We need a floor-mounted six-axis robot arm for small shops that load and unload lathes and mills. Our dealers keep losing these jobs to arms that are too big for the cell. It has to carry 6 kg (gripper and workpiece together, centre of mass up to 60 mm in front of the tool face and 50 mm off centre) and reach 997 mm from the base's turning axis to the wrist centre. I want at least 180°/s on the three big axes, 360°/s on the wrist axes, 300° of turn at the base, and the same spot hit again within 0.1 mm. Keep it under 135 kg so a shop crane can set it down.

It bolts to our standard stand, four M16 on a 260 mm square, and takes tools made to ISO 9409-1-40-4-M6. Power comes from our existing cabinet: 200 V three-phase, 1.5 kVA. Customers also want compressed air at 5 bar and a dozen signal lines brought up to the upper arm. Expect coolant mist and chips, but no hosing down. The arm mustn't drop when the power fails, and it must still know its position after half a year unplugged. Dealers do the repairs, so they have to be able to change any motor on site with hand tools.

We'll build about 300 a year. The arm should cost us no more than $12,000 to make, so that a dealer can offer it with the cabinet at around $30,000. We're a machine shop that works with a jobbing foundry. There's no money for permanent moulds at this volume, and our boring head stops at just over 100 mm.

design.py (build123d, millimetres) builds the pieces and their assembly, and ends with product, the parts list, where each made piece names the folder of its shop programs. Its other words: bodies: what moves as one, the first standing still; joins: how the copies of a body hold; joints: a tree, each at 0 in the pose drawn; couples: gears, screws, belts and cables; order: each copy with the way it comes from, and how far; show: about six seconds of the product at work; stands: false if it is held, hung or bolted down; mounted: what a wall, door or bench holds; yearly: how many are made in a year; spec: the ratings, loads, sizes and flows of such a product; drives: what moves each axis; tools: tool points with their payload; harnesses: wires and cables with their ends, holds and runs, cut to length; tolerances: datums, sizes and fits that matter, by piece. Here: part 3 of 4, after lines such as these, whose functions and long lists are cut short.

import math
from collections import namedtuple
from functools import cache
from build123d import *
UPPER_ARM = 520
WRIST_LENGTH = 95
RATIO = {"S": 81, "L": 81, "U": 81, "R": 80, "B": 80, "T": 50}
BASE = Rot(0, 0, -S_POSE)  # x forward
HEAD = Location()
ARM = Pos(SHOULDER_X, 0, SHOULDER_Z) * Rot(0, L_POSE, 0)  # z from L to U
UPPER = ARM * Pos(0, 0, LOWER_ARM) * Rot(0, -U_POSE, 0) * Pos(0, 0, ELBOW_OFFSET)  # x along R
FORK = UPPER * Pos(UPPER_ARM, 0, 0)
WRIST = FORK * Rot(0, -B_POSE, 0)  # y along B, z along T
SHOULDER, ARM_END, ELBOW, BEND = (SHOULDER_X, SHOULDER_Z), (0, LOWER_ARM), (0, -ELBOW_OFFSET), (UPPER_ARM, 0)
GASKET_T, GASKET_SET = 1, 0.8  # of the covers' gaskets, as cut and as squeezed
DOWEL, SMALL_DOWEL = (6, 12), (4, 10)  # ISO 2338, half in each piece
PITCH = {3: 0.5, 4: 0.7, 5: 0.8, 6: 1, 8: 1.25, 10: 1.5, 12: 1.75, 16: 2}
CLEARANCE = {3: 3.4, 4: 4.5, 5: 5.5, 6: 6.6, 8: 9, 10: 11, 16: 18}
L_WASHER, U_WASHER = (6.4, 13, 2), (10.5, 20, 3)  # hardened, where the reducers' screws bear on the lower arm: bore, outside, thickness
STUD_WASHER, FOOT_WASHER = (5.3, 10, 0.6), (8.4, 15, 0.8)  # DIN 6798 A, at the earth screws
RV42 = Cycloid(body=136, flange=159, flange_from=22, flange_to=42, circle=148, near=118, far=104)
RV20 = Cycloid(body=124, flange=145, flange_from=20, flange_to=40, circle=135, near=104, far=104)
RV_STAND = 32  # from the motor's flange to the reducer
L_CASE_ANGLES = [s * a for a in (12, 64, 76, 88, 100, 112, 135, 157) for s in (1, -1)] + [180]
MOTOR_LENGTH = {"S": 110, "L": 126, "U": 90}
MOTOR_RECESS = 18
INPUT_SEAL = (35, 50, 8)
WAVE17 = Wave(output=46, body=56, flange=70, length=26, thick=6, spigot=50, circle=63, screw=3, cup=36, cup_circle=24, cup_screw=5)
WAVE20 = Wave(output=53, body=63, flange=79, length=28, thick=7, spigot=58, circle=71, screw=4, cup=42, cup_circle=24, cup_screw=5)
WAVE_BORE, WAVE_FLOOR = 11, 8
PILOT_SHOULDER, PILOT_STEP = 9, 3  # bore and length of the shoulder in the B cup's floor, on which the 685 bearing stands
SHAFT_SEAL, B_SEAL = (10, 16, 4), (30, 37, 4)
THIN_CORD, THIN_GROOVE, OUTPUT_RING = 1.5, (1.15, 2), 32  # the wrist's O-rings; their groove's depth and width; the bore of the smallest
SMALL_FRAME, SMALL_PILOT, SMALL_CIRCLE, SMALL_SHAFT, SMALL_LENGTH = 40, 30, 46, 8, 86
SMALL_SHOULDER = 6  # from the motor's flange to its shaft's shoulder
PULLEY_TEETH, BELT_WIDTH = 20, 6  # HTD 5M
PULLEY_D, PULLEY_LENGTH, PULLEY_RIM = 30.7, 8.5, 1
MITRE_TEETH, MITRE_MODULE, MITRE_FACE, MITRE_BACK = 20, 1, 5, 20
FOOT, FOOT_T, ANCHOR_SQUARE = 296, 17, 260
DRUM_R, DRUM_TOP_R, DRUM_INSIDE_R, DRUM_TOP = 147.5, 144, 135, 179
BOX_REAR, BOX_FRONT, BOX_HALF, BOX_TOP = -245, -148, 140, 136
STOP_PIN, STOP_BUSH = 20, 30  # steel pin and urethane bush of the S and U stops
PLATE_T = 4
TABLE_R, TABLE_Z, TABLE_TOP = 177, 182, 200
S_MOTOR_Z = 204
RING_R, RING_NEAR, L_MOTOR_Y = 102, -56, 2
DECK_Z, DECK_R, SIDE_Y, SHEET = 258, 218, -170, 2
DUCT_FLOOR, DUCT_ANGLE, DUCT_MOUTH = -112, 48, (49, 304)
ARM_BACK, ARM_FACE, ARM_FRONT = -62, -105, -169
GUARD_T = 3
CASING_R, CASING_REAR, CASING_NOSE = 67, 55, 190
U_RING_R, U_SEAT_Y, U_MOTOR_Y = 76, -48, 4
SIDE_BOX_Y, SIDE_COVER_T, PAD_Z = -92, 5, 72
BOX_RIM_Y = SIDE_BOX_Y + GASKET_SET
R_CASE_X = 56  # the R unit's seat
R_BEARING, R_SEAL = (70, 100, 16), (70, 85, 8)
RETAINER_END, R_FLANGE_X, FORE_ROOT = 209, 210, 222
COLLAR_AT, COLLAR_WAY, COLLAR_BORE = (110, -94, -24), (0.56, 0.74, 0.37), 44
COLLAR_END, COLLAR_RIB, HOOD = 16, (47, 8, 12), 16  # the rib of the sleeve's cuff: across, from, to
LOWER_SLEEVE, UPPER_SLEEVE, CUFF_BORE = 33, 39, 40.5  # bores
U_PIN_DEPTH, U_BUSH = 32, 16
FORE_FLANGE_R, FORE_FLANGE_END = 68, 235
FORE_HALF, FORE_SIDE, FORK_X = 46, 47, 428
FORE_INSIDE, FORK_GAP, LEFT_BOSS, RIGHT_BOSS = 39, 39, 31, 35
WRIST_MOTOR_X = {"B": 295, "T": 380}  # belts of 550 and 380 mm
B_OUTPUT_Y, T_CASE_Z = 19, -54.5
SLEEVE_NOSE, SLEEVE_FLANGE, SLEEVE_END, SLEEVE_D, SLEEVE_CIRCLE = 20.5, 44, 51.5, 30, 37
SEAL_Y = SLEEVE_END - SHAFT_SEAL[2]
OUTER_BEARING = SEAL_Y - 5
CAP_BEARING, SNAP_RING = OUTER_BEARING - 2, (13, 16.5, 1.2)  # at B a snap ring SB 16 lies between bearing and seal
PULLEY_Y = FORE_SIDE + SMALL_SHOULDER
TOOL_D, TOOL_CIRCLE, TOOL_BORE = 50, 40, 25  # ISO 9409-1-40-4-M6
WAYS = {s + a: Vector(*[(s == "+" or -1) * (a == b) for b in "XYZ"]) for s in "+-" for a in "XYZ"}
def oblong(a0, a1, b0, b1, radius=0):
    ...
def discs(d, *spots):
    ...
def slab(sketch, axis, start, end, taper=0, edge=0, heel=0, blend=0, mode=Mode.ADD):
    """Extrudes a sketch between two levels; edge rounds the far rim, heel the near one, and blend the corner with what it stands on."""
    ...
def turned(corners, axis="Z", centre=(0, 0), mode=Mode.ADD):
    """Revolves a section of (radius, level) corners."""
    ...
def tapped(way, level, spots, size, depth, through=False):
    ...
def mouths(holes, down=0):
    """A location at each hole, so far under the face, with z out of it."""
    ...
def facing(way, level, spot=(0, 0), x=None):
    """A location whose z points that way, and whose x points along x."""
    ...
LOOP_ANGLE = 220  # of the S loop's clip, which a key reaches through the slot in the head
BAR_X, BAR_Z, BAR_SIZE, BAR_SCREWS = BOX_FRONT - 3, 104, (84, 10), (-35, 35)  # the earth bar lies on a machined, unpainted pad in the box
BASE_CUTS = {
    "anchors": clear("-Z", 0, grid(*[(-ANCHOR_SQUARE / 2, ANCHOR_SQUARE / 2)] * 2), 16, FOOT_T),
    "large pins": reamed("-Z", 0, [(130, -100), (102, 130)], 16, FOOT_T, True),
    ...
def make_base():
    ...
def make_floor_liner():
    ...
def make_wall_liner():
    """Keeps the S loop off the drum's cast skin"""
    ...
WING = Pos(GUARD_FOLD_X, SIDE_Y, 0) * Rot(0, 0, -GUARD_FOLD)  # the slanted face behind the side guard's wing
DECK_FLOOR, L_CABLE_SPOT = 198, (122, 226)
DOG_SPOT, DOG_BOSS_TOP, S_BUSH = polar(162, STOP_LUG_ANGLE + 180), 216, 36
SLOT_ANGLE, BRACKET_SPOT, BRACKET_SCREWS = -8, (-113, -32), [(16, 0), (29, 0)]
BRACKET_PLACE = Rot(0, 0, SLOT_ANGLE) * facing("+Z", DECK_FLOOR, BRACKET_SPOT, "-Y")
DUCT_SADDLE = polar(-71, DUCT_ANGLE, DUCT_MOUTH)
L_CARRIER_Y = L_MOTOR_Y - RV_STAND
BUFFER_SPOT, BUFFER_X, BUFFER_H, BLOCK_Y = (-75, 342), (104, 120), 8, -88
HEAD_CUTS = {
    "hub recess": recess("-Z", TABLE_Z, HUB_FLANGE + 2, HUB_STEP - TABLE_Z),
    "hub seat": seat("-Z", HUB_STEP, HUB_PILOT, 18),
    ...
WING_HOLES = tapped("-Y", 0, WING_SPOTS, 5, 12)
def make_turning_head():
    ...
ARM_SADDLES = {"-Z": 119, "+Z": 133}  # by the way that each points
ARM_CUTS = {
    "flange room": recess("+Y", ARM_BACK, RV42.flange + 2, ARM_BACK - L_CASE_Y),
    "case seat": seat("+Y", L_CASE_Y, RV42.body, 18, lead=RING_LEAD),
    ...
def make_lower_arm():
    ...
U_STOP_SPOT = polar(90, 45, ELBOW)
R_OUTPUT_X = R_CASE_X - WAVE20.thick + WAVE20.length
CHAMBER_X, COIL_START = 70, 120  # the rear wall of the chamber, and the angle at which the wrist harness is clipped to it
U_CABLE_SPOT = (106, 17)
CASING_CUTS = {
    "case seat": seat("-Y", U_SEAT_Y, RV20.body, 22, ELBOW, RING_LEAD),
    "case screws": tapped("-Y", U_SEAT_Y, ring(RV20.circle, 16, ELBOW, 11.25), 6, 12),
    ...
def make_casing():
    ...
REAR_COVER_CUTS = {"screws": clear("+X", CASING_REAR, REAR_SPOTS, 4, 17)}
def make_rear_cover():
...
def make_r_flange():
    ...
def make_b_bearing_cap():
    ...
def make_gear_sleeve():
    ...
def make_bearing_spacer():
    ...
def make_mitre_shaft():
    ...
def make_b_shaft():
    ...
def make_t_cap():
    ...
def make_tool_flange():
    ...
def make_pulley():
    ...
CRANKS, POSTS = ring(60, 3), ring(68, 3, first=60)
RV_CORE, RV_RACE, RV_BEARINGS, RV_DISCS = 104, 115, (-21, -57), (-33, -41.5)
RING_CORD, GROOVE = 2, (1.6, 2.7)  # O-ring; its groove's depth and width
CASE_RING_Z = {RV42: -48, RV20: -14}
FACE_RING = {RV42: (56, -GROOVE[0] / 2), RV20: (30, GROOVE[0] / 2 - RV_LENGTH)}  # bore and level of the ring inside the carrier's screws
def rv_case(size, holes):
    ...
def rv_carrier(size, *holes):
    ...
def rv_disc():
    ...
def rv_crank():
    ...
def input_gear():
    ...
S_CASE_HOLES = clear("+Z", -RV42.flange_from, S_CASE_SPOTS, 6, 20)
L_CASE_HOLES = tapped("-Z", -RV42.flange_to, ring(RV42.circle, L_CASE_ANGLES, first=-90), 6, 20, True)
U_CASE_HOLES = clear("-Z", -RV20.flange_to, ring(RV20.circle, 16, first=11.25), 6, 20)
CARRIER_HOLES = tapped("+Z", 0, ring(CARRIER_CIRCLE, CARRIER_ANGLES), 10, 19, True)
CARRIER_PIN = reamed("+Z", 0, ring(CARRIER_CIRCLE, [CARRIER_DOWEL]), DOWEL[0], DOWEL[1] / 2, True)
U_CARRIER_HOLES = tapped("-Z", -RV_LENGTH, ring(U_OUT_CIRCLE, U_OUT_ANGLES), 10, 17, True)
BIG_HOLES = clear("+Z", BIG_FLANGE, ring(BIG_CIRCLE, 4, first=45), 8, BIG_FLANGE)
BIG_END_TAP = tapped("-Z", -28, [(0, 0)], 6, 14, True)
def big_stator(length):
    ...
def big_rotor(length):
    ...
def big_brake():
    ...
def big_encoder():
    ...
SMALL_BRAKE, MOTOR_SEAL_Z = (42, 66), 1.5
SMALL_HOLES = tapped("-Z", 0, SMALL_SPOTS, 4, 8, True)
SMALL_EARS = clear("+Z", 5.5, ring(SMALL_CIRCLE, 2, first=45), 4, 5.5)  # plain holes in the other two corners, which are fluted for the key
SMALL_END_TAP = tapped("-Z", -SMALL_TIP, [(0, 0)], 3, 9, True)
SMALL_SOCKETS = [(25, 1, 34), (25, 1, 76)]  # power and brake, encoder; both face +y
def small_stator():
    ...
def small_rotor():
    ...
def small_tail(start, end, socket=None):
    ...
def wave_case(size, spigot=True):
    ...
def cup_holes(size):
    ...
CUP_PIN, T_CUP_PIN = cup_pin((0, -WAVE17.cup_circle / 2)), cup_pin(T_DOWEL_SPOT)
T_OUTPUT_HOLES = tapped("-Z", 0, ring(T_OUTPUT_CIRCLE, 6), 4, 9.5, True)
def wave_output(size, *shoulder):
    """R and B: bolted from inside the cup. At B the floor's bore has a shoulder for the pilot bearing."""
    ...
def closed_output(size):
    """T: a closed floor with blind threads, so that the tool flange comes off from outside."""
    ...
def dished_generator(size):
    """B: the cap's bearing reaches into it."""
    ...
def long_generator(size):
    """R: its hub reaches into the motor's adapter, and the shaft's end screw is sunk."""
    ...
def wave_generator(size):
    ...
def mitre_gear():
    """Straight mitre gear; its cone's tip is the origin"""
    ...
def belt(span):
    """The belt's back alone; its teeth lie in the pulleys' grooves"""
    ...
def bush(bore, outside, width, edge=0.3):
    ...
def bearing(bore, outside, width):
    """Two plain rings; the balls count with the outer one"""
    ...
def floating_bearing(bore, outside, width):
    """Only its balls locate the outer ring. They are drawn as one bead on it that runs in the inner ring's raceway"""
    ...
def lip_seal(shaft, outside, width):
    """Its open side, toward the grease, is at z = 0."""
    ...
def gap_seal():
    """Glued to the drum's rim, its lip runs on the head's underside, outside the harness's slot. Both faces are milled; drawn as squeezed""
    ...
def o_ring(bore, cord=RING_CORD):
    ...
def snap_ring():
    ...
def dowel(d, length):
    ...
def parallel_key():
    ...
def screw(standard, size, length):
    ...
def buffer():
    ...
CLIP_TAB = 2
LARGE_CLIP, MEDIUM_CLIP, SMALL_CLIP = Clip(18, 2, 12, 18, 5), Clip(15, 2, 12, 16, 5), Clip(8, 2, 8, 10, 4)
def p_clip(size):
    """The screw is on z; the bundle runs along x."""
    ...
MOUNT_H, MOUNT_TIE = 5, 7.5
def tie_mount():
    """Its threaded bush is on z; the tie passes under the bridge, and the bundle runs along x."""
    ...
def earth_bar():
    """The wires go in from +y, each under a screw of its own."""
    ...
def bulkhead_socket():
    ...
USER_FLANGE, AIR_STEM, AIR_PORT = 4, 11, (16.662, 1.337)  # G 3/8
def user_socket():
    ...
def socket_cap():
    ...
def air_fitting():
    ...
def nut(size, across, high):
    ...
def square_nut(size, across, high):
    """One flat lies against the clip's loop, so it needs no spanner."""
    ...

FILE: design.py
def battery_pack():
    with BuildPart() as part:
        slab(oblong(-35, 35, -5, 5, 3) - discs(CLEARANCE[3], *BATTERY_SCREWS), "Z", 0, 4)
        slab(oblong(-26.5, 26.5, -9, 9, 2), "Z", 0, 18, edge=1.5)
    return part.part


def collar_cuff():
    """Bonded to the sleeve's end; its rib lies in the collar's groove."""
    r, (across, start, end) = COLLAR_BORE / 2 + 0.5, COLLAR_RIB
    with BuildPart() as part:
        turned([(CUFF_BORE / 2, -1), (r, -1), (r, start), (across / 2, start), (across / 2, end - 1), (r, end), (r - 1, COLLAR_END - 1), (7, COLLAR_END - 1), (7, 9),
                (CUFF_BORE / 2, 9)])
    return part.part


def grommet(hole, wall, bore):
    """Oversize for its cored hole, with a barb behind the wall."""
    r = hole / 2 + 0.8
    with BuildPart() as part:
        turned([(bore / 2, -wall - 3), (r - 1.5, -wall - 3), (r + 0.7, -wall - 0.5), (r, -wall - 0.5), (r, 0), (r + 2.2, 0), (r + 2.2, 3, 1), (bore / 2, 3, 1)])
    return part.part


def flange_grommet():
    """Oversize for the R flange's bore, it grips the wrist harness where that enters the forearm."""
    r = R_FLANGE.inside[3] / 2 + 0.4
    with BuildPart() as part:
        turned([(4, -11, 1), (r - 1.5, -11), (r, -9), (r, 0), (r + 2.6, 0), (r + 2.6, 2, 1), (4, 2, 1)])
    return part.part


def sealing_cap():
    d = WRIST_CUTS["datum bore"].d + 0.05
    return round_piece(Round((-6, d, -1), (-5, d - 2, -1), 0.3, {}))


# ---------------------------------------------------------------- where the units stand
S_MOTOR = facing("+Z", S_MOTOR_Z, x="-X")
S_CARRIER = facing("+Z", S_MOTOR_Z - RV_STAND)
S_CASE = BASE * S_CARRIER
L_MOTOR = facing("+Y", L_MOTOR_Y, SHOULDER, "-X")
L_CARRIER = facing("+Y", L_CARRIER_Y, SHOULDER)
L_CASE = ARM * facing("+Y", L_CARRIER_Y)
U_MOTOR = UPPER * facing("+Y", U_MOTOR_Y, ELBOW, "-Z")
U_CARRIER = ARM * facing("+Y", U_MOTOR_Y - RV_STAND, ARM_END)
U_CASE = UPPER * facing("+Y", U_MOTOR_Y - RV_STAND, ELBOW)
BIG_MOTORS = {"S": S_MOTOR, "L": L_MOTOR, "U": U_MOTOR}
R_AXIS = UPPER * facing("+X", 0)
R_UNIT = UPPER * facing("-X", R_OUTPUT_X)
R_MOTOR_X = R_CASE_X - WAVE20.thick - ADAPTER_T
LEFT, RIGHT = FORK * facing("+Y", 0), FORK * facing("-Y", 0)  # from the wrist's centre out through each prong
B_OUTPUT = WRIST * facing("+Y", B_OUTPUT_Y)
T_UNIT = WRIST * facing("+Z", T_OUTPUT_Z)
T_CROSS, T_DOWN = WRIST * facing("-Y", 0), WRIST * facing("-Z", 0)
HALF_TOOTH = 180 / MITRE_TEETH
T_INPUT = T_DOWN * Rot(0, 0, HALF_TOOTH)
SMALL_MOTORS = {"R": UPPER * facing("-X", R_MOTOR_X), "B": UPPER * facing("-Y", FORE_SIDE, (WRIST_MOTOR_X["B"], 0), "+X"),
                "T": UPPER * facing("+Y", -FORE_SIDE, (WRIST_MOTOR_X["T"], 0), "-X")}
BELT_MOTORS = [SMALL_MOTORS["B"], SMALL_MOTORS["T"]]
FORE_SIDES = [UPPER * facing("+Y", FORE_SIDE), UPPER * facing("-Y", -FORE_SIDE)]
BELT_COVERS = [side * Pos(0, 0, GASKET_SET) for side in FORE_SIDES]
TIE_MOUNTS = {"B": UPPER * facing("+Y", -FORE_INSIDE, FORE_CUTS["B tie"].spots[0], "-X"), "T": UPPER * facing("-Y", FORE_INSIDE, FORE_CUTS["T tie"].spots[0], "-X")}
R_GROMMET = R_AXIS * Pos(0, 0, R_FLANGE.outside[-1])
EARTH_BAR = BASE * facing("-X", BAR_X, (0, BAR_Z))
PLATE = BASE * facing("+X", BOX_REAR - PLATE_T)
LID_PLACE = PLATE * Pos(0, 0, -PLATE_T)
BOARD_PLACE, BATTERY_PLACE = PLATE * facing("+Z", SPACER, BOARD_SPOT, "+Y"), PLATE * facing("+Z", 0, BATTERY_SPOT, "+Y")
DOG_PLACE, U_PIN_PLACE = facing("+Z", 0, DOG_SPOT), UPPER * facing("-Y", U_SEAT_Y, U_STOP_SPOT)
SADDLES = [facing("-Y", DUCT_FLOOR, DUCT_SADDLE) * Rot(0, 0, DUCT_ANGLE), *[ARM * facing("-Y", ARM_FACE, (0, z), way) for way, z in ARM_SADDLES.items()]]
DUCT_GROMMET = SADDLES[0] * facing("+X", SADDLE_END + 1)  # z along the duct, y up from its floor
BASE_CLIP = BASE * facing("+Z", FOOT_T, BASE_CUTS["clip"].spots[0]) * Rot(0, 0, LOOP_ANGLE + 90)
DECK_CLIP = facing("+Z", DECK_FLOOR, HEAD_CUTS["floor clip"].spots[0], "+Y")
SMALL_CLIPS = [facing("+Y", 100, HEAD_CUTS["wall clip"].spots[0], "-X") * Rot(0, 0, -40),
               UPPER * facing("+X", CHAMBER_X, CASING_CUTS["clip"].spots[0]) * Rot(0, 0, COIL_START + 78),  # it points a little inward, into the coil
               UPPER * facing("-Y", -R_CLIP_FLAT - R_CLIP_POST, (R_CLIP_X + SMALL_CLIP.reach, 0), "+Z") * Rot(0, 0, 15)]
USER_SOCKETS = [PLATE * facing("-Z", 0, BASE_USER_SPOT), UPPER * facing("-Y", SIDE_FACE, USER_SPOT)]
AIR_FITTINGS = [PLATE * facing("-Z", 0, BASE_AIR_SPOT), UPPER * facing("-Y", SIDE_FACE, AIR_SPOT)]
SOCKETS = [PLATE * facing("-Z", 0, spot) for spot in SOCKET_SPOTS]


def up(level):
    return Pos(0, 0, level)


def heads(frame, holes, over=0):
    """Where screws bear: in the holes' counterbores, or on a piece so thick that lies over them."""
    return [frame * mouth for mouth in mouths(holes, holes.sink - over)]


def spread(frames, spots, level, way="+Z"):
    return [frame * facing(way, level, spot) for frame in frames for spot in spots]

ANCHOR = BASE * Pos(ANCHOR_SQUARE / 2, -ANCHOR_SQUARE / 2, FOOT_T)  # one of four anchors, drawn down to the floor
SHAFT_ENDS = [*spread([LEFT, T_CROSS, T_INPUT], [(0, 0)], PULLEY_Y + PULLEY_LENGTH), *spread([T_CROSS, T_INPUT], [(0, 0)], MITRE_FLOOR, "-Z"),
              *spread(SMALL_MOTORS.values(), [(0, 0)], -SMALL_SHOULDER - PULLEY_LENGTH, "-Z")]
CAP, BUTTON, PLUG = "ISO4762", "ISO7380", "ISO4026"
SEAL_WASHER, RING_LUG = 1, 0.8
PLATE_BOND, FOOT_EARTH = heads(PLATE, PLATE_CUTS["bond"])[0], heads(BASE, BASE_CUTS["earth face"], -BASE_CUTS["earth face"].depth)[0]
DOG_WASHER = DOG_PLACE * facing("-Z", TABLE_Z - S_BUSH)
DOWELS = {"Reducer carrier-1": (S_CARRIER, CARRIER_PIN), "Turning head-1": (HEAD, HEAD_CUTS["hub dowel"]), "L reducer carrier-1": (L_CARRIER, CARRIER_PIN),
          "R shaft-1": (R_AXIS, R_SHAFT.cuts["flange dowel"]), "R flange-1": (R_AXIS, R_FLANGE.cuts["root dowel"])}  # by the copy that each is pressed into
SMALL_DOWELS = {"R flexspline-1": (R_UNIT, CUP_PIN), "B flexspline-1": (B_OUTPUT, CUP_PIN), "T flexspline-1": (T_UNIT, T_CUP_PIN)}
# Cap screws are of class 12.9. The M10 at the S and L carriers are drawn to 40 kN, and hold 2,400 N m by friction; those at U to 30 kN, for 940 N m.
# The M6 at the L case are drawn to 13 kN, for 2,450 N m. Under the washers of both joints the lower arm bears 140 MPa or less.
SEAL_WASHERS = spread(BIG_MOTORS.values(), [(0, 0)], -44, "-Z")
SCREWS = {  # standard, size, length, places
    "Earth screw": ("ISO4017", 8, 16, [FOOT_EARTH * up(FOOT_WASHER[2])]),
    "S case screw": (CAP, 6, 30, heads(S_CASE, S_CASE_HOLES)),
    "Head screw": (CAP, 6, 16, heads(up(S_MOTOR_Z), S_MOTOR_BASE.cuts["head screws"])),
    "Carrier screw": (CAP, 10, 30, heads(S_CARRIER, CARRIER_HOLES, RV_STAND - MOTOR_RECESS) + heads(L_CARRIER, CARRIER_HOLES, RV_STAND - MOTOR_RECESS + CARRIER_RING_T)),
    "Motor screw": (CAP, 8, 25, [h for m in BIG_MOTORS.values() for h in heads(m, BIG_HOLES)]),
    "Input gear screw with thread lock": (CAP, 6, 25, [w * up(SEAL_WASHER) for w in SEAL_WASHERS]),
    "Dog screw": (BUTTON, 6, 12, [DOG_WASHER * up(2)]),
    "L case screw": (CAP, 6, 40, heads(ARM, ARM_CUTS["case screws"], L_WASHER[2])),
    "U case screw": (CAP, 6, 30, heads(U_CASE, U_CASE_HOLES)),
    "U carrier screw": (CAP, 10, 25, heads(ARM, ARM_CUTS["carrier screws"], U_WASHER[2])),
    "U stop screw": (CAP, 10, 65, [U_PIN_PLACE * up(U_STOP_PIN.outside[-1])]),
    "Grease plug": (PLUG, 8, 8, heads(BASE, BASE_CUTS["drain"]) + heads(ARM, ARM_CUTS["grease"]) + heads(UPPER, CASING_CUTS["grease"])
                    + heads(BASE, BASE_CUTS["grease"])),  # all plugs go in with thread sealant
    "Vent plug": (PLUG, 6, 6, heads(up(S_MOTOR_Z) * Rot(0, 0, VENT_ANGLE), S_VENT_WAY) + heads(up(S_MOTOR_Z), S_MOTOR_BASE.cuts["vent"]) + heads(ARM, ARM_CUTS["vent"])
                  + heads(HEAD, HEAD_CUTS["grease"])),
    "Wrist grease plug": (PLUG, 5, 5, heads(R_AXIS * up(R_MOTOR_X), R_ADAPTER.cuts["grease"]) + heads(R_AXIS, R_BEARING_PORT)
                          + [h for port in WRIST_PORTS for h in heads(WRIST, WRIST_CUTS[port])]),
    "B grease plug": (BUTTON, 5, 5, heads(LEFT, B_CAP.cuts["grease"], SEAL_WASHER)),  # their heads seat them clear of the flexspline
    "R motor screw": (CAP, 4, 12, heads(SMALL_MOTORS["R"], SMALL_EARS)),
    "R cup screw": (CAP, 5, 16, heads(R_UNIT, cup_holes(WAVE20))),
    "R unit screw": (CAP, 4, 30, heads(UPPER, CASING_CUTS["unit screws"], R_CASE_X - R_MOTOR_X)),
    "Retainer screw": (CAP, 5, 16, heads(R_AXIS, R_RETAINER.cuts["screws"])),
    "R flange screw": (CAP, 6, 16, heads(R_AXIS, R_FLANGE.cuts["shaft screws"])),
    "Forearm screw": (CAP, 6, 20, heads(R_AXIS, R_FLANGE.cuts["root screws"], FORE_FLANGE_END - FORE_ROOT)),
    "Cup screw": (CAP, 5, 16, heads(B_OUTPUT, cup_holes(WAVE17))),  # set in locking sealant
    "Tool flange screw": (CAP, 4, 12, heads(WRIST, TOOL_FLANGE.cuts["output screws"])),
    "B unit screw": (CAP, 3, 16, heads(LEFT, B_CAP.cuts["screws"])),
    "T unit screw": (CAP, 3, 30, heads(WRIST, T_CAP.cuts["screws"])),
    "Sleeve screw": (CAP, 3, 10, heads(RIGHT, GEAR_SLEEVE.cuts["screws"]) + heads(T_DOWN, GEAR_SLEEVE.cuts["screws"])),
    "Small motor screw with thread lock": (BUTTON, 4, 8, spread(BELT_MOTORS, SMALL_SPOTS, -MOTOR_PLATE_T, "-Z")),
    "Motor plate screw with thread lock": (CAP, 4, 10, spread(BELT_MOTORS, PLATE_SPOTS, -MOTOR_PLATE_T, "-Z")),
    "Shaft end screw with thread lock": (BUTTON, 3, 8, [end * up(1) for end in SHAFT_ENDS]),
    "Belt cover screw": (CAP, 4, 12, [h for cover in BELT_COVERS for h in heads(cover, BELT_COVER_CUTS["screws"])]),
    "Rear cover screw": (CAP, 4, 25, heads(UPPER, CASING_CUTS["rear screws"], REAR_COVER_CUTS["screws"].depth + GASKET_SET)),
    "Side cover screw": (CAP, 4, 12, heads(UPPER, SIDE_COVER_CUTS["screws"])),
    "Conduit guard screw": (CAP, 5, 12, heads(ARM, ARM_CUTS["guard screws"], GUARD_T)),
    "Top cover screw": (CAP, 5, 12, heads(HEAD, HEAD_CUTS["cover screws"], SHEET)),
    "Side guard screw": (CAP, 5, 12, heads(HEAD, HEAD_CUTS["guard screws"], SHEET) + heads(WING, WING_HOLES, SHEET)),
    "Side guard bolt": (CAP, 8, 16, heads(HEAD, HEAD_CUTS["guard bolt"], SHEET)),
    "Connector plate screw": (CAP, 5, 12, heads(BASE, BASE_CUTS["plate screws"], PLATE_T)),
    "Socket screw": (CAP, 4, 10, spread(SOCKETS, SOCKET_SCREWS, 6)),
    "User socket screw": (CAP, 3, 8, spread(USER_SOCKETS, USER_SCREWS, USER_FLANGE)),
    "Board screw": (CAP, 3, 12, heads(LID_PLACE, LID_CUTS["board"], SPACER + BOARD_T)),
    "Battery screw": (CAP, 3, 8, heads(LID_PLACE, LID_CUTS["battery"], 4)),
    "Battery lid screw": (CAP, 4, 8, spread([LID_PLACE], LID_SPOTS, 0, "-Z")),
    "Earth stud": (CAP, 5, 20, heads(BASE, BASE_CUTS["earth stud"], BAR_SIZE[1] + STUD_WASHER[2])),
    "Plate earth screw": (CAP, 5, 6, [PLATE_BOND * up(RING_LUG + STUD_WASHER[2])]),
    "Loop bracket screw": (CAP, 5, 12, spread([BRACKET_PLACE], BRACKET_SCREWS, BRACKET_T)),
    "Saddle screw": (CAP, 4, 10, spread(SADDLES, SADDLE_SCREWS, SADDLE_T)),
    "Plug bracket screw": (CAP, 4, 8, heads(UPPER, CASING_CUTS["plug bracket"], SHELF_T)),
    "Tie mount screw with thread lock": (CAP, 4, 12, [h for axis in TIE_MOUNTS for h in heads(UPPER, FORE_CUTS[f"{axis} tie"])]),
    "Large clip screw": (CAP, 5, 12, [clip * up(CLIP_TAB) for clip in (BASE_CLIP, DECK_CLIP)]),
    "Small clip screw": (CAP, 4, 8, [SMALL_CLIPS[0] * up(CLIP_TAB)]),
    "Casing clip screw with thread lock": (CAP, 4, 25, heads(UPPER, CASING_CUTS["clip"])),
    "Shaft clip screw with thread lock": (CAP, 4, 20, [SMALL_CLIPS[2] * up(CLIP_TAB)]),
}


def screws(name):
    return each(screw(*SCREWS[name][:3]), *SCREWS[name][3])


def each(piece, *places):
    return [place * piece for place in places]


if __name__ == "__main__":
    main_bearing, disc, crank, gear = bush(RV_CORE, RV_RACE - 0.1, 12), rv_disc(), rv_crank(), input_gear()
    brake, encoder = big_brake(), big_encoder()
    inner_6914, outer_6914 = floating_bearing(*R_BEARING)
    inner_6805, outer_6805 = bearing(25, 37, 7)
    inner_688, outer_688 = bearing(8, 16, 5)
    inner_685, outer_685 = bearing(5, WAVE_BORE, 5)
    seats_688 = [LEFT * up(CAP_BEARING), *[side * up(z) for side in (RIGHT, T_DOWN) for z in (SLEEVE_NOSE, OUTER_BEARING)]]
    carrier, shaft_seal, sunk = rv_carrier(RV42, CARRIER_HOLES, CARRIER_PIN), lip_seal(*SHAFT_SEAL), THIN_GROOVE[0] / 2
    assembly = Compound(children=[
        BASE * make_base(),  # Base-1
        BASE * up(FOOT_T) * make_floor_liner(),  # Floor liner-1
        BASE * make_wall_liner(),  # Wall liner-1
        BASE * up(DRUM_TOP) * gap_seal(),  # Gap seal-1
        ANCHOR * screw("ISO4017", 16, FOOT_T),  # Anchor bolt-1
        EARTH_BAR * earth_bar(),  # Earth bar-1
        *each(bush(*STUD_WASHER, 0.1), *heads(BASE, BASE_CUTS["earth stud"], BAR_SIZE[1]), PLATE_BOND * up(RING_LUG)),  # Earth stud washer
        FOOT_EARTH * bush(*FOOT_WASHER, 0.1),  # Earth screw washer-1
        PLATE * make_connector_plate(),  # Connector plate-1
        SOCKETS[0] * bulkhead_socket(),  # Power socket-1
        SOCKETS[1] * bulkhead_socket(),  # Signal socket-1
        *each(user_socket(), *USER_SOCKETS),  # User socket
        *each(socket_cap(), *USER_SOCKETS),  # User socket cap
        *each(air_fitting(), *AIR_FITTINGS),  # Air fitting
        *each(nut(10, 16, 5), *[fitting * facing("-Z", -wall) for fitting, wall in zip(AIR_FITTINGS, (PLATE_T, SIDE_COVER_T))]),  # Air fitting nut
        LID_PLACE * make_battery_lid(),  # Battery lid-1
        *each(bush(3.2, 6, SPACER, 0.2), *heads(LID_PLACE, LID_CUTS["board"])),  # Board spacer
        BOARD_PLACE * make_battery_board(),  # Battery board-1
        BATTERY_PLACE * battery_pack(),  # Battery pack-1
        S_CASE * rv_case(RV42, S_CASE_HOLES),  # S reducer case-1
        L_CASE * rv_case(RV42, L_CASE_HOLES),  # L reducer case-1
        S_CARRIER * carrier,  # Reducer carrier-1
        *each(main_bearing, *[S_CARRIER * up(z) for z in RV_BEARINGS]),  # Reducer main bearing
        *each(disc, *[S_CARRIER * up(z) for z in RV_DISCS]),  # Reducer cycloid disc
        *each(crank, *spread([S_CARRIER], CRANKS, 0)),  # Reducer crankshaft
        S_MOTOR * gear,  # Reducer input gear-1
        L_CARRIER * carrier,  # L reducer carrier-1
        *each(main_bearing, *[L_CARRIER * up(z) for z in RV_BEARINGS]),  # L reducer main bearing
        *each(disc, *[L_CARRIER * up(z) for z in RV_DISCS]),  # L reducer cycloid disc
        *each(crank, *spread([L_CARRIER], CRANKS, 0)),  # L reducer crankshaft
        L_MOTOR * gear,  # L reducer input gear-1
        L_CARRIER * up(RV_STAND - MOTOR_RECESS) * make_carrier_ring(),  # Carrier ring-1
        *each(dowel(*DOWEL), *[h for hole in DOWELS.values() for h in heads(*hole, -DOWEL[1] / 2)]),  # Dowel
        *each(dowel(*SMALL_DOWEL), *[h for hole in SMALL_DOWELS.values() for h in heads(*hole, -SMALL_DOWEL[1] / 2)]),  # Small dowel
        *each(o_ring(RV42.body - 2 * GROOVE[0]), *spread([S_CASE, L_CASE], [(0, 0)], CASE_RING_Z[RV42])),  # Reducer O-ring
        U_CASE * rv_case(RV20, U_CASE_HOLES),  # U reducer case-1
        U_CARRIER * rv_carrier(RV20, U_CARRIER_HOLES),  # U reducer carrier-1
        *each(main_bearing, *[U_CARRIER * up(z) for z in RV_BEARINGS]),  # U reducer main bearing
        *each(disc, *[U_CARRIER * up(z) for z in RV_DISCS]),  # U reducer cycloid disc
        *each(crank, *spread([U_CARRIER], CRANKS, 0)),  # U reducer crankshaft
        U_MOTOR * gear,  # U reducer input gear-1
        U_CASE * up(CASE_RING_Z[RV20]) * o_ring(RV20.body - 2 * GROOVE[0]),  # U reducer O-ring-1
        *each(o_ring(FACE_RING[RV42][0]), *spread([S_CARRIER, L_CARRIER], [(0, 0)], FACE_RING[RV42][1])),  # Carrier O-ring
        U_CARRIER * up(FACE_RING[RV20][1]) * o_ring(FACE_RING[RV20][0]),  # U carrier O-ring-1
        *each(bush(*U_WASHER, 0.05), *heads(ARM, ARM_CUTS["carrier screws"])),  # Carrier washer
        *each(bush(*L_WASHER, 0.05), *heads(ARM, ARM_CUTS["case screws"])),  # L case washer
        *each(bush(6.2, 9.9, SEAL_WASHER, 0.1), *SEAL_WASHERS),  # Sealing washer
        *each(lip_seal(*INPUT_SEAL), *[m * up(-MOTOR_RECESS - INPUT_SEAL[2]) for m in BIG_MOTORS.values()]),  # Input seal
        S_MOTOR * big_stator(MOTOR_LENGTH["S"]),  # S motor stator-1
        S_MOTOR * big_rotor(MOTOR_LENGTH["S"]),  # S motor rotor-1
        S_MOTOR * up(MOTOR_LENGTH["S"]) * brake,  # S motor brake-1
        S_MOTOR * up(MOTOR_LENGTH["S"]) * encoder,  # S motor encoder-1
        L_MOTOR * big_stator(MOTOR_LENGTH["L"]),  # L motor stator-1
        L_MOTOR * big_rotor(MOTOR_LENGTH["L"]),  # L motor rotor-1
        L_MOTOR * up(MOTOR_LENGTH["L"]) * brake,  # L motor brake-1
        L_MOTOR * up(MOTOR_LENGTH["L"]) * encoder,  # L motor encoder-1
        U_MOTOR * big_stator(MOTOR_LENGTH["U"]),  # U motor stator-1
        U_MOTOR * big_rotor(MOTOR_LENGTH["U"]),  # U motor rotor-1
        U_MOTOR * up(MOTOR_LENGTH["U"]) * brake,  # U motor brake-1
        U_MOTOR * up(MOTOR_LENGTH["U"]) * encoder,  # U motor encoder-1
        up(S_MOTOR_Z) * make_s_motor_base(),  # S motor base-1
        HEAD * make_turning_head(),  # Turning head-1
        DOG_PLACE * make_stop_dog(),  # Stop dog-1
        DOG_PLACE * up(TABLE_Z - S_BUSH) * bush(STOP_PIN, STOP_BUSH, S_BUSH),  # S stop buffer-1
        DOG_WASHER * bush(6.4, 24, 2),  # Dog washer-1
        *each(buffer(), facing("+X", BUFFER_X[1], BUFFER_SPOT), facing("-X", BUFFER_X[0], BUFFER_SPOT)),  # L stop buffer
        up(DECK_Z) * make_top_cover(),  # Top cover-1
        HEAD * make_side_guard(),  # Side guard-1
        facing("+X", -60, L_CABLE_SPOT) * grommet(24, 16, 7),  # L cable grommet-1
        DUCT_GROMMET * make_duct_grommet(),  # Duct grommet-1
        ARM * make_lower_arm(),  # Lower arm-1
        ARM * facing("-Y", ARM_FRONT) * make_conduit_guard(),  # Conduit guard-1
        *each(make_cable_saddle(), *SADDLES),  # Cable saddle
        BRACKET_PLACE * make_loop_bracket(),  # Loop bracket-1
        BASE_CLIP * p_clip(LARGE_CLIP),  # Large cable clip-1
        DECK_CLIP * p_clip(MEDIUM_CLIP),  # Medium cable clip-1
        UPPER * facing("-X", CASING_REAR, x="+Z") * make_plug_bracket(),  # Plug bracket-1
        *each(p_clip(SMALL_CLIP), *SMALL_CLIPS),  # Small cable clip
        SMALL_CLIPS[1] * up(CLIP_TAB) * square_nut(4, 7, 3.2),  # Casing clip nut-1
        SMALL_CLIPS[2] * up(-R_CLIP_POST) * bush(4.3, 10, R_CLIP_POST),  # Shaft clip spacer-1
        UPPER * make_casing(),  # Casing-1
        U_PIN_PLACE * make_u_stop_pin(),  # U stop pin-1
        U_PIN_PLACE * bush(STOP_PIN, STOP_BUSH, U_BUSH),  # U stop buffer-1
        UPPER * facing("-Z", -113, U_CABLE_SPOT) * grommet(18, 8, 6),  # U cable grommet-1
        UPPER * facing("+X", CASING_REAR - GASKET_T) * make_rear_cover_gasket(),  # Rear cover gasket-1
        UPPER * Pos(-GASKET_SET, 0, 0) * make_rear_cover(),  # Rear cover-1
        UPPER * facing("-Y", BOX_RIM_Y) * make_side_cover_gasket(),  # Side cover gasket-1
        UPPER * make_side_cover(),  # Side cover-1
        UPPER * COLLAR * collar_cuff(),  # Collar grommet-1
        *each(small_stator(), *SMALL_MOTORS.values()),  # Wrist motor stator
        *each(small_rotor(), *SMALL_MOTORS.values()),  # Wrist motor rotor
        *each(small_tail(*SMALL_BRAKE), *SMALL_MOTORS.values()),  # Wrist motor brake
        *each(small_tail(SMALL_BRAKE[1], SMALL_LENGTH, SMALL_SOCKETS[1]), *SMALL_MOTORS.values()),  # Wrist motor encoder
        *each(shaft_seal, *spread(SMALL_MOTORS.values(), [(0, 0)], MOTOR_SEAL_Z - SHAFT_SEAL[2])),  # Wrist motor seal
        *each(shaft_seal, *spread([LEFT, RIGHT, T_DOWN], [(0, 0)], SEAL_Y)),  # Shaft seal
        RIGHT * up(-WRIST_NEAR - B_SEAL[2]) * lip_seal(*B_SEAL),  # B seal-1
        R_AXIS * up(R_MOTOR_X + sunk) * o_ring(MOTOR_RING, THIN_CORD),  # R motor O-ring-1
        R_UNIT * up(WAVE20.length - sunk) * o_ring(WAVE20.spigot + 2, THIN_CORD),  # R unit O-ring-1
        *each(o_ring(WAVE17.spigot + 2, THIN_CORD), *spread([LEFT * up(B_OUTPUT_Y), T_UNIT], [(0, 0)], WAVE17.length - sunk)),  # Wrist unit O-ring
        *each(o_ring(OUTPUT_RING, THIN_CORD), *spread([R_UNIT, B_OUTPUT], [(0, 0)], sunk)),  # Output O-ring
        R_AXIS * up(R_MOTOR_X) * make_r_motor_adapter(),  # R motor adapter-1
        R_UNIT * wave_case(WAVE20),  # R circular spline-1
        R_UNIT * wave_output(WAVE20),  # R flexspline-1
        R_UNIT * long_generator(WAVE20),  # R wave generator-1
        R_AXIS * make_r_shaft(),  # R shaft-1
        R_AXIS * up(R_BEARING_X) * inner_6914,  # R bearing inner ring-1
        R_AXIS * up(R_BEARING_X) * outer_6914,  # R bearing outer ring-1
        R_AXIS * make_r_bearing_retainer(),  # R bearing retainer-1
        R_AXIS * up(RETAINER_END - R_SEAL[2]) * lip_seal(*R_SEAL),  # R seal-1
        R_AXIS * make_r_flange(),  # R flange-1
        R_GROMMET * flange_grommet(),  # R cable grommet-1
        UPPER * make_forearm(),  # Forearm-1
        *each(tie_mount(), *TIE_MOUNTS.values()),  # Tie mount
        *each(make_belt_cover_gasket(), *FORE_SIDES),  # Belt cover gasket
        *each(make_belt_cover(), *BELT_COVERS),  # Belt cover
        *each(make_motor_plate(), *[m * up(-MOTOR_PLATE_T) for m in BELT_MOTORS]),  # Motor plate
        *each(make_pulley(), *spread(BELT_MOTORS, [(0, 0)], -SMALL_SHOULDER, "-Z"), *spread([LEFT, T_CROSS], [(0, 0)], PULLEY_Y + PULLEY_LENGTH, "-Z")),  # Pulley

        LEFT * up(PULLEY_Y + (PULLEY_LENGTH - BELT_WIDTH) / 2) * belt(UPPER_ARM - WRIST_MOTOR_X["B"]),  # B belt-1
        RIGHT * up(PULLEY_Y + (PULLEY_LENGTH - BELT_WIDTH) / 2) * belt(UPPER_ARM - WRIST_MOTOR_X["T"]),  # T belt-1
        LEFT * up(B_OUTPUT_Y) * wave_case(WAVE17, spigot=False),  # B circular spline-1
        B_OUTPUT * wave_output(WAVE17, PILOT_SHOULDER, PILOT_STEP),  # B flexspline-1
        LEFT * up(B_OUTPUT_Y) * dished_generator(WAVE17),  # B wave generator-1
        LEFT * make_b_bearing_cap(),  # B bearing cap-1
        LEFT * up(SNAP_Y) * snap_ring(),  # B snap ring-1
        *each(bush(5.2, 8.9, SEAL_WASHER, 0.1), *heads(LEFT, B_CAP.cuts["grease"])),  # B plug washer
        LEFT * make_b_shaft(),  # B shaft-1
        LEFT * up(B_OUTPUT_Y + PILOT_STEP) * inner_685,  # Pilot bearing inner ring-1
        LEFT * up(B_OUTPUT_Y + PILOT_STEP) * outer_685,  # Pilot bearing outer ring-1
        *each(inner_688, *seats_688),  # Shaft bearing inner ring
        *each(outer_688, *seats_688),  # Shaft bearing outer ring
        RIGHT * up(B_BEARING_Y) * inner_6805,  # B bearing inner ring-1
        RIGHT * up(B_BEARING_Y) * outer_6805,  # B bearing outer ring-1
        *each(make_gear_sleeve(), RIGHT, T_DOWN),  # Gear sleeve
        *each(make_gear_shim(), RIGHT * up(SLEEVE_FLANGE), T_DOWN * up(SLEEVE_FLANGE)),  # Gear shim
        *each(make_bearing_spacer(), T_CROSS, T_INPUT),  # Bearing spacer
        *each(make_mitre_shaft(), T_CROSS, T_INPUT),  # Mitre shaft
        *each(mitre_gear(), T_CROSS, T_INPUT),  # Mitre gear
        *each(parallel_key(), *[shaft * up(z) for shaft, keys in ((LEFT, B_KEYS), (T_CROSS, MITRE_KEYS), (T_INPUT, MITRE_KEYS)) for z in keys]),  # Parallel key
        *each(bush(3.2, 10, 1, 0.1), *SHAFT_ENDS),  # Shaft end washer
        WRIST * make_wrist_housing(),  # Wrist housing-1
        B_OUTPUT * sealing_cap(),  # Wrist sealing cap-1
        T_UNIT * wave_case(WAVE17),  # T circular spline-1
        T_UNIT * closed_output(WAVE17),  # T flexspline-1
        T_UNIT * Rot(0, 0, -HALF_TOOTH) * wave_generator(WAVE17),  # T wave generator-1
        WRIST * make_t_cap(),  # T cap-1
        WRIST * make_tool_flange(),  # Tool flange-1
        *screws("Earth screw"),  # Earth screw
        *screws("S case screw"),  # S case screw
        *screws("Head screw"),  # Head screw
        *screws("Carrier screw"),  # Carrier screw
        *screws("Motor screw"),  # Motor screw
        *screws("Input gear screw with thread lock"),  # Input gear screw with thread lock
        *screws("Dog screw"),  # Dog screw
        *screws("L case screw"),  # L case screw
        *screws("U case screw"),  # U case screw
        *screws("U carrier screw"),  # U carrier screw
        *screws("U stop screw"),  # U stop screw
        *screws("Grease plug"),  # Grease plug
        *screws("Vent plug"),  # Vent plug
        *screws("Wrist grease plug"),  # Wrist grease plug
        *screws("B grease plug"),  # B grease plug
        *screws("R motor screw"),  # R motor screw
        *screws("Tool flange screw"),  # Tool flange screw
        *screws("R cup screw"),  # R cup screw
        *screws("R unit screw"),  # R unit screw
        *screws("Retainer screw"),  # Retainer screw
        *screws("R flange screw"),  # R flange screw
        *screws("Forearm screw"),  # Forearm screw
        *screws("Cup screw"),  # Cup screw
        *screws("B unit screw"),  # B unit screw
        *screws("T unit screw"),  # T unit screw
        *screws("Sleeve screw"),  # Sleeve screw
        *screws("Small motor screw with thread lock"),  # Small motor screw with thread lock
        *screws("Motor plate screw with thread lock"),  # Motor plate screw with thread lock
        *screws("Shaft end screw with thread lock"),  # Shaft end screw with thread lock
        *screws("Belt cover screw"),  # Belt cover screw
        *screws("Rear cover screw"),  # Rear cover screw
        *screws("Side cover screw"),  # Side cover screw
        *screws("Conduit guard screw"),  # Conduit guard screw
        *screws("Top cover screw"),  # Top cover screw
        *screws("Side guard screw"),  # Side guard screw
        *screws("Side guard bolt"),  # Side guard bolt
        *screws("Connector plate screw"),  # Connector plate screw
        *screws("Socket screw"),  # Socket screw
        *screws("User socket screw"),  # User socket screw
        *screws("Board screw"),  # Board screw
        *screws("Battery screw"),  # Battery screw
        *screws("Battery lid screw"),  # Battery lid screw
        *screws("Earth stud"),  # Earth stud
        *screws("Plate earth screw"),  # Plate earth screw
        *screws("Tie mount screw with thread lock"),  # Tie mount screw with thread lock
        *screws("Loop bracket screw"),  # Loop bracket screw
        *screws("Saddle screw"),  # Saddle screw
        *screws("Plug bracket screw"),  # Plug bracket screw
        *screws("Large clip screw"),  # Large clip screw
        *screws("Small clip screw"),  # Small clip screw
        *screws("Casing clip screw with thread lock"),  # Casing clip screw with thread lock
        *screws("Shaft clip screw with thread lock"),  # Shaft clip screw with thread lock
    ])

# ---------------------------------------------------------------- pieces
BLUE, BLACK = "#1f74d2 paint", "black paint"
TEMPER_T6 = ("Turning head", "Lower arm", "Casing", "Forearm", "Wrist housing")  # these castings carry the arm: solution-treated and aged before machining
CAST_ALLOY, BAR_ALLOY, STEEL, SHEET_STEEL = "aluminium A356", "aluminium 6061-T6", "steel C45", "steel DC01"


def n(name, first=None, last=None):
    """Copies of a piece by number; all of them, for a screw."""
    first, last = (1, len(SCREWS[name][3])) if first is None else (first, last or first)
    return [f"{name}-{k}" for k in range(first, last + 1)]


def at(frame, *spot):
    return [round(v, 3) for v in (frame * Pos(*(spot or (0, 0, 0)))).position]


def toward(frame, way="+Z"):
    return [round(v, 6) for v in (frame * Pos(WAYS[way] if isinstance(way, str) else Vector(way).normalized())).position - frame.position]


def threads(*groups):
    return [{"male": False, "d": h.size, "pitch": PITCH[h.size], "from": at(m), "to": at(m, 0, 0, -h.depth)} for h in groups for m in mouths(h)]


def made(material, finish, *names):
    return {name: {"folder": name.lower().replace(" ", "_"), "material": material, "finish": finish} for name in names}


def bought(what, grams, finish="steel", material="steel", holes=()):
    return {"bought": what, "grams": grams, "finish": finish, "material": material, **({"threads": threads(*holes)} if holes else {})}


def servo(name, what, brake, grams, flange_holes, end_tap):
    what += f" with absolute encoder and 24 V spring-applied brake {brake} N m"
    return {f"{name} motor stator": bought(what, grams[0], BLACK, holes=flange_holes), f"{name} motor rotor": bought(what, grams[1], holes=[end_tap]),
            f"{name} motor brake": bought(what, grams[2], BLACK), f"{name} motor encoder": bought(what, grams[3], BLACK, "aluminium")}


def wave_unit(axis, size, grams, finish="steel", output_holes=()):
    what = f"short-cup strain wave reducer size {size}, ratio {RATIO[axis]}, with sealed crossed-roller bearing; special version, flanges and hub to the robot maker's drawing"
    return {f"{axis} circular spline": bought(what, grams[0], finish), f"{axis} flexspline": bought(what, grams[1], holes=output_holes),
            f"{axis} wave generator": bought(what, grams[2])}


RV42_NAME, L_RV42_NAME, RV20_NAME = [f"two-stage cycloidal reducer {model}, ratio {RATIO[axis]}, with angular-contact main bearings{version}" for axis, model, version in (
    ("S", "RV-42N", ""), ("L", "RV-42N", "; special version, case with 17 tapped M6 holes to the robot maker's drawing"), ("U", "RV-20E", ""))]
WRIST_SERVO = servo("Wrist", "AC servo motor 200 V 100 W 0.32 N m, 3000 rpm rated, 6000 rpm top, 40 frame, shaft seal,", 0.32, (300, 110, 240, 60), [SMALL_HOLES], SMALL_END_TAP)
PAINTED_SCREWS = ("L case", "U case", "U carrier", "U stop", "Grease", "Vent", "Wrist grease", "Forearm", "Belt cover", "Rear cover", "Side", "Conduit", "Top cover", "User")
PIECES = {
    **made("cast iron", BLUE, "Base"),
    **made(CAST_ALLOY, BLUE, "Turning head", "Lower arm", "Casing", "Rear cover", "Side cover", "Forearm", "Belt cover", "Wrist housing"),
    **made(SHEET_STEEL, BLUE, "Top cover", "Side guard"),
    **made("mild steel S235", BLUE, "Connector plate", "Battery lid"),
    **made("aluminium 5052-H32", BLUE, "Conduit guard"),
    **made(SHEET_STEEL, "zinc steel", "Motor plate", "Plug bracket"),
    **made("mild steel S235", "zinc steel", "Cable saddle", "Loop bracket"),
    **made("structural steel S355", "blackened steel", "Carrier ring"),
    **made("PET", "white plastic", "Floor liner", "Wall liner"),
    **made("stainless steel 304", "stainless steel", "Gear shim"),
    **made(STEEL, "blackened steel", "S motor base", "Stop dog", "R shaft", "B shaft", "Mitre shaft", "Gear sleeve", "Bearing spacer", "B bearing cap", "Tool flange"),
    **made(STEEL, BLUE, "R flange", "U stop pin"),
    **made(BAR_ALLOY, BLUE, "R bearing retainer", "T cap"),
    **made(BAR_ALLOY, "aluminium", "R motor adapter", "Pulley"),
    **made("FR4", "green plastic", "Battery board"),
    **made("rubber NBR", "black rubber", "Belt cover gasket", "Rear cover gasket", "Side cover gasket", "Duct grommet"),
    **servo("S", "AC servo motor 200 V 1000 W 6.4 N m, 1500 rpm rated, 3000 rpm top, 130 frame,", 12.7, (4200, 1700, 1700, 400), (), BIG_END_TAP),
    **servo("L", "AC servo motor 200 V 1300 W 8.3 N m, 1500 rpm rated, 3000 rpm top, 130 frame,", 19.6, (4900, 2100, 1700, 400), (), BIG_END_TAP),
    **servo("U", "AC servo motor 200 V 450 W 2.9 N m, 1500 rpm rated, 3000 rpm top, 130 frame,", 4.5, (3000, 1100, 1500, 400), (), BIG_END_TAP),
    **WRIST_SERVO,
    "Wrist motor seal": bought(WRIST_SERVO["Wrist motor stator"]["bought"], 1, "black rubber", "rubber NBR"),
    "S reducer case": bought(RV42_NAME, 2400),
    "L reducer case": bought(L_RV42_NAME, 2400, BLUE, holes=[L_CASE_HOLES]),
    "Reducer carrier": bought(RV42_NAME, 2400, holes=[CARRIER_HOLES]),
    "L reducer carrier": bought(L_RV42_NAME, 2400, holes=[CARRIER_HOLES]),
    "U reducer case": bought(RV20_NAME, 1500, BLUE),
    "U reducer carrier": bought(RV20_NAME, 1900, holes=[U_CARRIER_HOLES]),
    **{f"{unit} {part}": bought(what, grams) for unit, what in (("Reducer", RV42_NAME), ("L reducer", L_RV42_NAME), ("U reducer", RV20_NAME))
       for part, grams in (("main bearing", 140), ("cycloid disc", 350), ("crankshaft", 110), ("input gear", 150))},
    **wave_unit("R", 20, (400, 170, 70)), **wave_unit("B", 17, (290, 110, 45)), **wave_unit("T", 17, (290, 110, 45), BLUE, [T_OUTPUT_HOLES]),
    **{f"{name} bearing {part} ring": {"bought": f"BEARING {number}"} for name, number in (("Shaft", 688), ("Pilot", 685), ("B", 6805)) for part in ("inner", "outer")},
    "R bearing inner ring": bought("ball bearing 6914-RS, 70x100x16, sealed on the side toward the wires", 120),
    "R bearing outer ring": bought("ball bearing 6914-RS, 70x100x16, sealed on the side toward the wires", 220),
    "Input seal": bought("radial shaft seal 35x50x8", 12, "black rubber", "rubber NBR"),
    "R seal": bought("radial shaft seal 70x85x8", 22, "black rubber", "rubber NBR"),
    "Shaft seal": bought("radial shaft seal 10x16x4", 1, "black rubber", "rubber NBR"),
    "B seal": bought("radial shaft seal 30x37x4", 3, "black rubber", "rubber NBR"),
    "Gap seal": bought("rubber lip strip 7 wide, 3.5 high, cut to length and joined into a ring", 11, "black rubber", "rubber NBR"),
    **{f"{name} O-ring": {"bought": f"ORING {bore}x{THIN_CORD}"}
       for name, bore in (("R motor", MOTOR_RING), ("R unit", WAVE20.spigot + 2), ("Wrist unit", WAVE17.spigot + 2), ("Output", OUTPUT_RING))},
    **{name: {"bought": f"ISO2338 {d}x{length}"} for name, (d, length) in (("Dowel", DOWEL), ("Small dowel", SMALL_DOWEL))},
    "Reducer O-ring": {"bought": "ORING 130x2"},  # both are stretched by 2% into their grooves, and drawn so
    "U reducer O-ring": {"bought": "ORING 118x2"},
    "Carrier O-ring": {"bought": "ORING 56x2"},
    "U carrier O-ring": {"bought": "ORING 30x2"},
    "Carrier washer": bought("hardened washer 10.5x20x3, 300 HV", 5, BLUE),
    "L case washer": bought("hardened washer 6.4x13x2, 300 HV", 1.6, BLUE),
    "B plug washer": bought("copper sealing washer DIN 7603 A 5x9x1", 0.4, "copper", "copper"),
    "B snap ring": bought("snap ring for bores SB 16, without lugs", 0.7, "blackened steel", "spring steel") | {"flexible": True},
    "Wrist sealing cap": bought("sealing cap DIN 443, 12 mm", 2, "zinc steel"),
    "Earth bar": bought("brass earth terminal bar 10x10, 8 ways for 0.2 to 4 mm2, with wire protectors", 62, "brass", "brass"),
    "Earth stud washer": bought("serrated lock washer DIN 6798 A 5.3", 0.3, "zinc steel"),
    "Earth screw washer": bought("serrated lock washer DIN 6798 A 8.4", 0.8, "zinc steel"),
    "Sealing washer": bought("copper sealing washer DIN 7603 A 6x10x1", 0.4, "copper", "copper"),
    "Air fitting nut": {"bought": "ISO4035 M10"},
    "Casing clip nut": bought("square nut DIN 557 M4", 0.9, "zinc steel", "steel", [tapped("-Z", 0, [(0, 0)], 4, 3.2, True)]),
    "Shaft clip spacer": bought("spacer 4.3x10x12", 6, "zinc steel"),
    "Mitre gear": bought("hardened straight bevel gear, module 1, 20 teeth, bore 8 with keyway", 14),
    "B belt": bought("toothed belt HTD 550-5M, 6 wide", 12, "black rubber", "rubber CR"),
    "T belt": bought("toothed belt HTD 380-5M, 6 wide", 9, "black rubber", "rubber CR"),
    "Anchor bolt": bought("hexagon head floor anchor, size 16", 65, "zinc steel"),
    "Parallel key": bought("parallel key DIN 6885 A 2x2x6", 0.2),
    "Shaft end washer": bought("washer 3.2x10x1", 0.5),
    "L stop buffer": bought("urethane buffer 18x8 with M6 stud", 6, "black rubber",
                            "rubber") | {"threads": [{"male": True, "d": 6, "pitch": 1, "from": [0, 0, 0], "to": [0, 0, -7]}]},
    "U stop buffer": bought("urethane buffer bush 20x30x16, 95 Shore A", 8, "#1f74d2 plastic", "TPU"),
    "S stop buffer": bought("urethane buffer bush 20x30x36, 95 Shore A", 17, "black rubber", "TPU"),
    "Dog washer": bought("washer 6.4x24x2", 7, "zinc steel"),
    "Power socket": bought("heavy-duty bulkhead connector size 16 B with two levers, 40 poles and leading PE contact, 10 A 250 V", 260, "grey paint", "aluminium"),
    "Signal socket": bought("heavy-duty bulkhead connector size 16 B with two levers, 40 poles, gold contacts, coded", 260, "grey paint", "aluminium"),
    "User socket": bought("round flange connector, 17 poles, with cap", 45, BLUE, "aluminium"),
    "User socket cap": bought("round flange connector, 17 poles, with cap", 22, BLACK, "aluminium"),
    "Air fitting": bought("bulkhead air fitting, port G3/8, stem M10, for 6 mm hose", 30, BLUE, "brass")
    | {"threads": [{"male": False, "d": AIR_PORT[0], "pitch": AIR_PORT[1], "from": [0, 0, 14], "to": [0, 0, 3]},
                   {"male": True, "d": 10, "pitch": 1.5, "from": [0, 0, 0], "to": [0, 0, -AIR_STEM]}]},
    "Battery pack": bought("encoder backup battery 3.6 V 2.6 Ah, primary cell, fused, with lead", 28, "black plastic", "ABS"),
    "Board spacer": bought("spacer 3.2x6x7", 1, "brass", "brass"),
    "Large cable clip": bought("rubber-lined P-clip DIN 3016, 18 mm", 12, "zinc steel"),
    "Medium cable clip": bought("rubber-lined P-clip DIN 3016, 15 mm", 10, "zinc steel"),
    "Small cable clip": bought("rubber-lined P-clip DIN 3016, 8 mm", 4, "zinc steel"),
    "L cable grommet": bought("split cable grommet 24x7", 8, "black rubber", "rubber"),
    "U cable grommet": bought("split cable grommet 18x6", 4, "black rubber", "rubber"),
    "R cable grommet": bought("split cable grommet 26x8", 7, "black rubber", "rubber"),
    "Tie mount": bought("cable tie mount with M4 threaded bush", 1, "black plastic", "PA6", [tapped("-Z", 0, [(0, 0)], 4, MOUNT_H, True)]),
    "Collar grommet": bought("split conduit end cuff 45x14x16 with retaining rib, for a 39 mm sleeve", 15, "black rubber", "rubber"),
    **{name: {"bought": f"{standard} M{size}x{length}", **({"finish": BLUE} if name.startswith(PAINTED_SCREWS) else {})}
       for name, (standard, size, length, _) in SCREWS.items()},
}


def tolerances(cuts, datum=None, zone=None, *in_line):
    """The seats named in_line lie in a zone of that diameter round the axis of the seat that is the datum."""
    middles = {name: at(mouths(h, h.depth / 2)[0]) for name, h in cuts.items() if h.kind == "seat"}
    features = [{"at": middle, "d": cuts[name].d, "size": [-0.016, 0] if cuts[name] is WRIST_CUTS["bearing seat"] else "H7",
                 **({"position": zone} if name in in_line else {})} for name, middle in middles.items()]
    return {"general": "ISO 2768-mK", **({"datums": [middles[datum]]} if datum else {}), "features": features}


def tool_tolerances():
    """The fits of ISO 9409-1-40-4-M6: centring bore, outside and pin hole."""
    fits = (((0, 0), TOOL_BORE, "H7"), ((0, 0), TOOL_D, "h8"), (TOOL_FLANGE.cuts["pin"].spots[0], TOOL_FLANGE.cuts["pin"].d, "H7"))
    return {"general": "ISO 2768-mK", "features": [{"at": [*spot, 3 - WRIST_LENGTH], "d": d, "size": size} for spot, d, size in fits]}


# At worst the paired seats are 0.023 off at R and 0.028 at B, which the play of the bearings and spigots takes up before the units are screwed tight.
TOLERANCES = {"Base": tolerances(BASE_CUTS), "Turning head": tolerances(HEAD_CUTS), "Lower arm": tolerances(ARM_CUTS),
              "Casing": tolerances(CASING_CUTS, "unit seat", 0.045, "bearing seat"), "Forearm": tolerances(FORE_CUTS, "unit seat", 0.035, "cap seat", "sleeve seat"),
              "Wrist housing": tolerances(WRIST_CUTS, "output seat", 0.02, "bearing seat"), "Tool flange": tool_tolerances()}


# ---------------------------------------------------------------- bodies and joints
def motor_case(name, k=1):
    return [f"{name} motor {part}-{k}" for part in ("stator", "brake", "encoder", "seal")[:4 if name == "Wrist" else 3]]


def rv_inside(name):
    return [f"{name} carrier-1", *n(f"{name} main bearing", 1, 2), *n(f"{name} cycloid disc", 1, 2), *n(f"{name} crankshaft", 1, 3)]


def shaft_end(k):
    return [f"Shaft end washer-{k}", f"Shaft end screw with thread lock-{k}"]


def rings(name, k=1):
    return [f"{name} bearing inner ring-{k}", f"{name} bearing outer ring-{k}"]


SHAFT_CLIP = ["Shaft clip spacer-1", "Small cable clip-3", "Shaft clip screw with thread lock-1"]
BODIES = {
    "base": ["Base-1"],
    "turning head": ["Turning head-1", "S motor base-1", "Stop dog-1", "Top cover-1", "Side guard-1", "Side guard bolt-1", "L cable grommet-1", "Cable saddle-1",
                     "Small cable clip-1", "Small clip screw-1", *rv_inside("Reducer"), *rv_inside("L reducer"), *motor_case("S"), *motor_case("L"),
                     *n("Input seal", 1, 2), *n("L stop buffer", 1, 2), *n("Head screw"), *n("Carrier screw"), *n("Motor screw", 1, 8), *n("Dog screw"),
                     *n("Top cover screw"), *n("Side guard screw"), *n("Saddle screw", 1, 2), "Medium cable clip-1", "Large clip screw-2", "Loop bracket-1",
                     *n("Loop bracket screw"), *n("Carrier O-ring", 1, 2), "Carrier ring-1", *n("Vent plug", 1, 2), "Vent plug-4", *n("Dowel", 1, 3), "S stop buffer-1",
                     "Dog washer-1", "Duct grommet-1"],
    "lower arm": ["Lower arm-1", "Conduit guard-1", "L reducer case-1", "Reducer O-ring-2", *rv_inside("U reducer"), *n("L case screw"), *n("U carrier screw"),
                  *n("Grease plug", 3, 4), *n("Conduit guard screw"), *n("Cable saddle", 2, 3), *n("Saddle screw", 3, 6), "U carrier O-ring-1",
                  *n("Carrier washer", 1, 6), *n("L case washer", 1, len(L_CASE_ANGLES)), "Vent plug-3"],
    "casing": ["Casing-1", "Rear cover-1", "Side cover-1", "U reducer case-1", "U reducer O-ring-1", "Input seal-3", "U stop buffer-1", "U stop screw-1",
               "U cable grommet-1", "R motor adapter-1", "R circular spline-1", "R bearing outer ring-1", "R bearing retainer-1", "R seal-1", "User socket-2",
               "User socket cap-2", "Air fitting-2", "Air fitting nut-2", "Collar grommet-1", "Small cable clip-2", "Casing clip screw with thread lock-1", "Casing clip nut-1", "Grease plug-5",
               *motor_case("U"), *motor_case("Wrist", 1), *n("U case screw"), *n("Motor screw", 9, 12), *n("R unit screw"), *n("Retainer screw"),
               *n("R motor screw"), *n("Rear cover screw"), *n("Side cover screw"), *n("User socket screw", 5, 8), "U stop pin-1",
               "R motor O-ring-1", "R unit O-ring-1", *n("Wrist grease plug", 1, 3), "Plug bracket-1", *n("Plug bracket screw"), "Rear cover gasket-1",
               "Side cover gasket-1"],
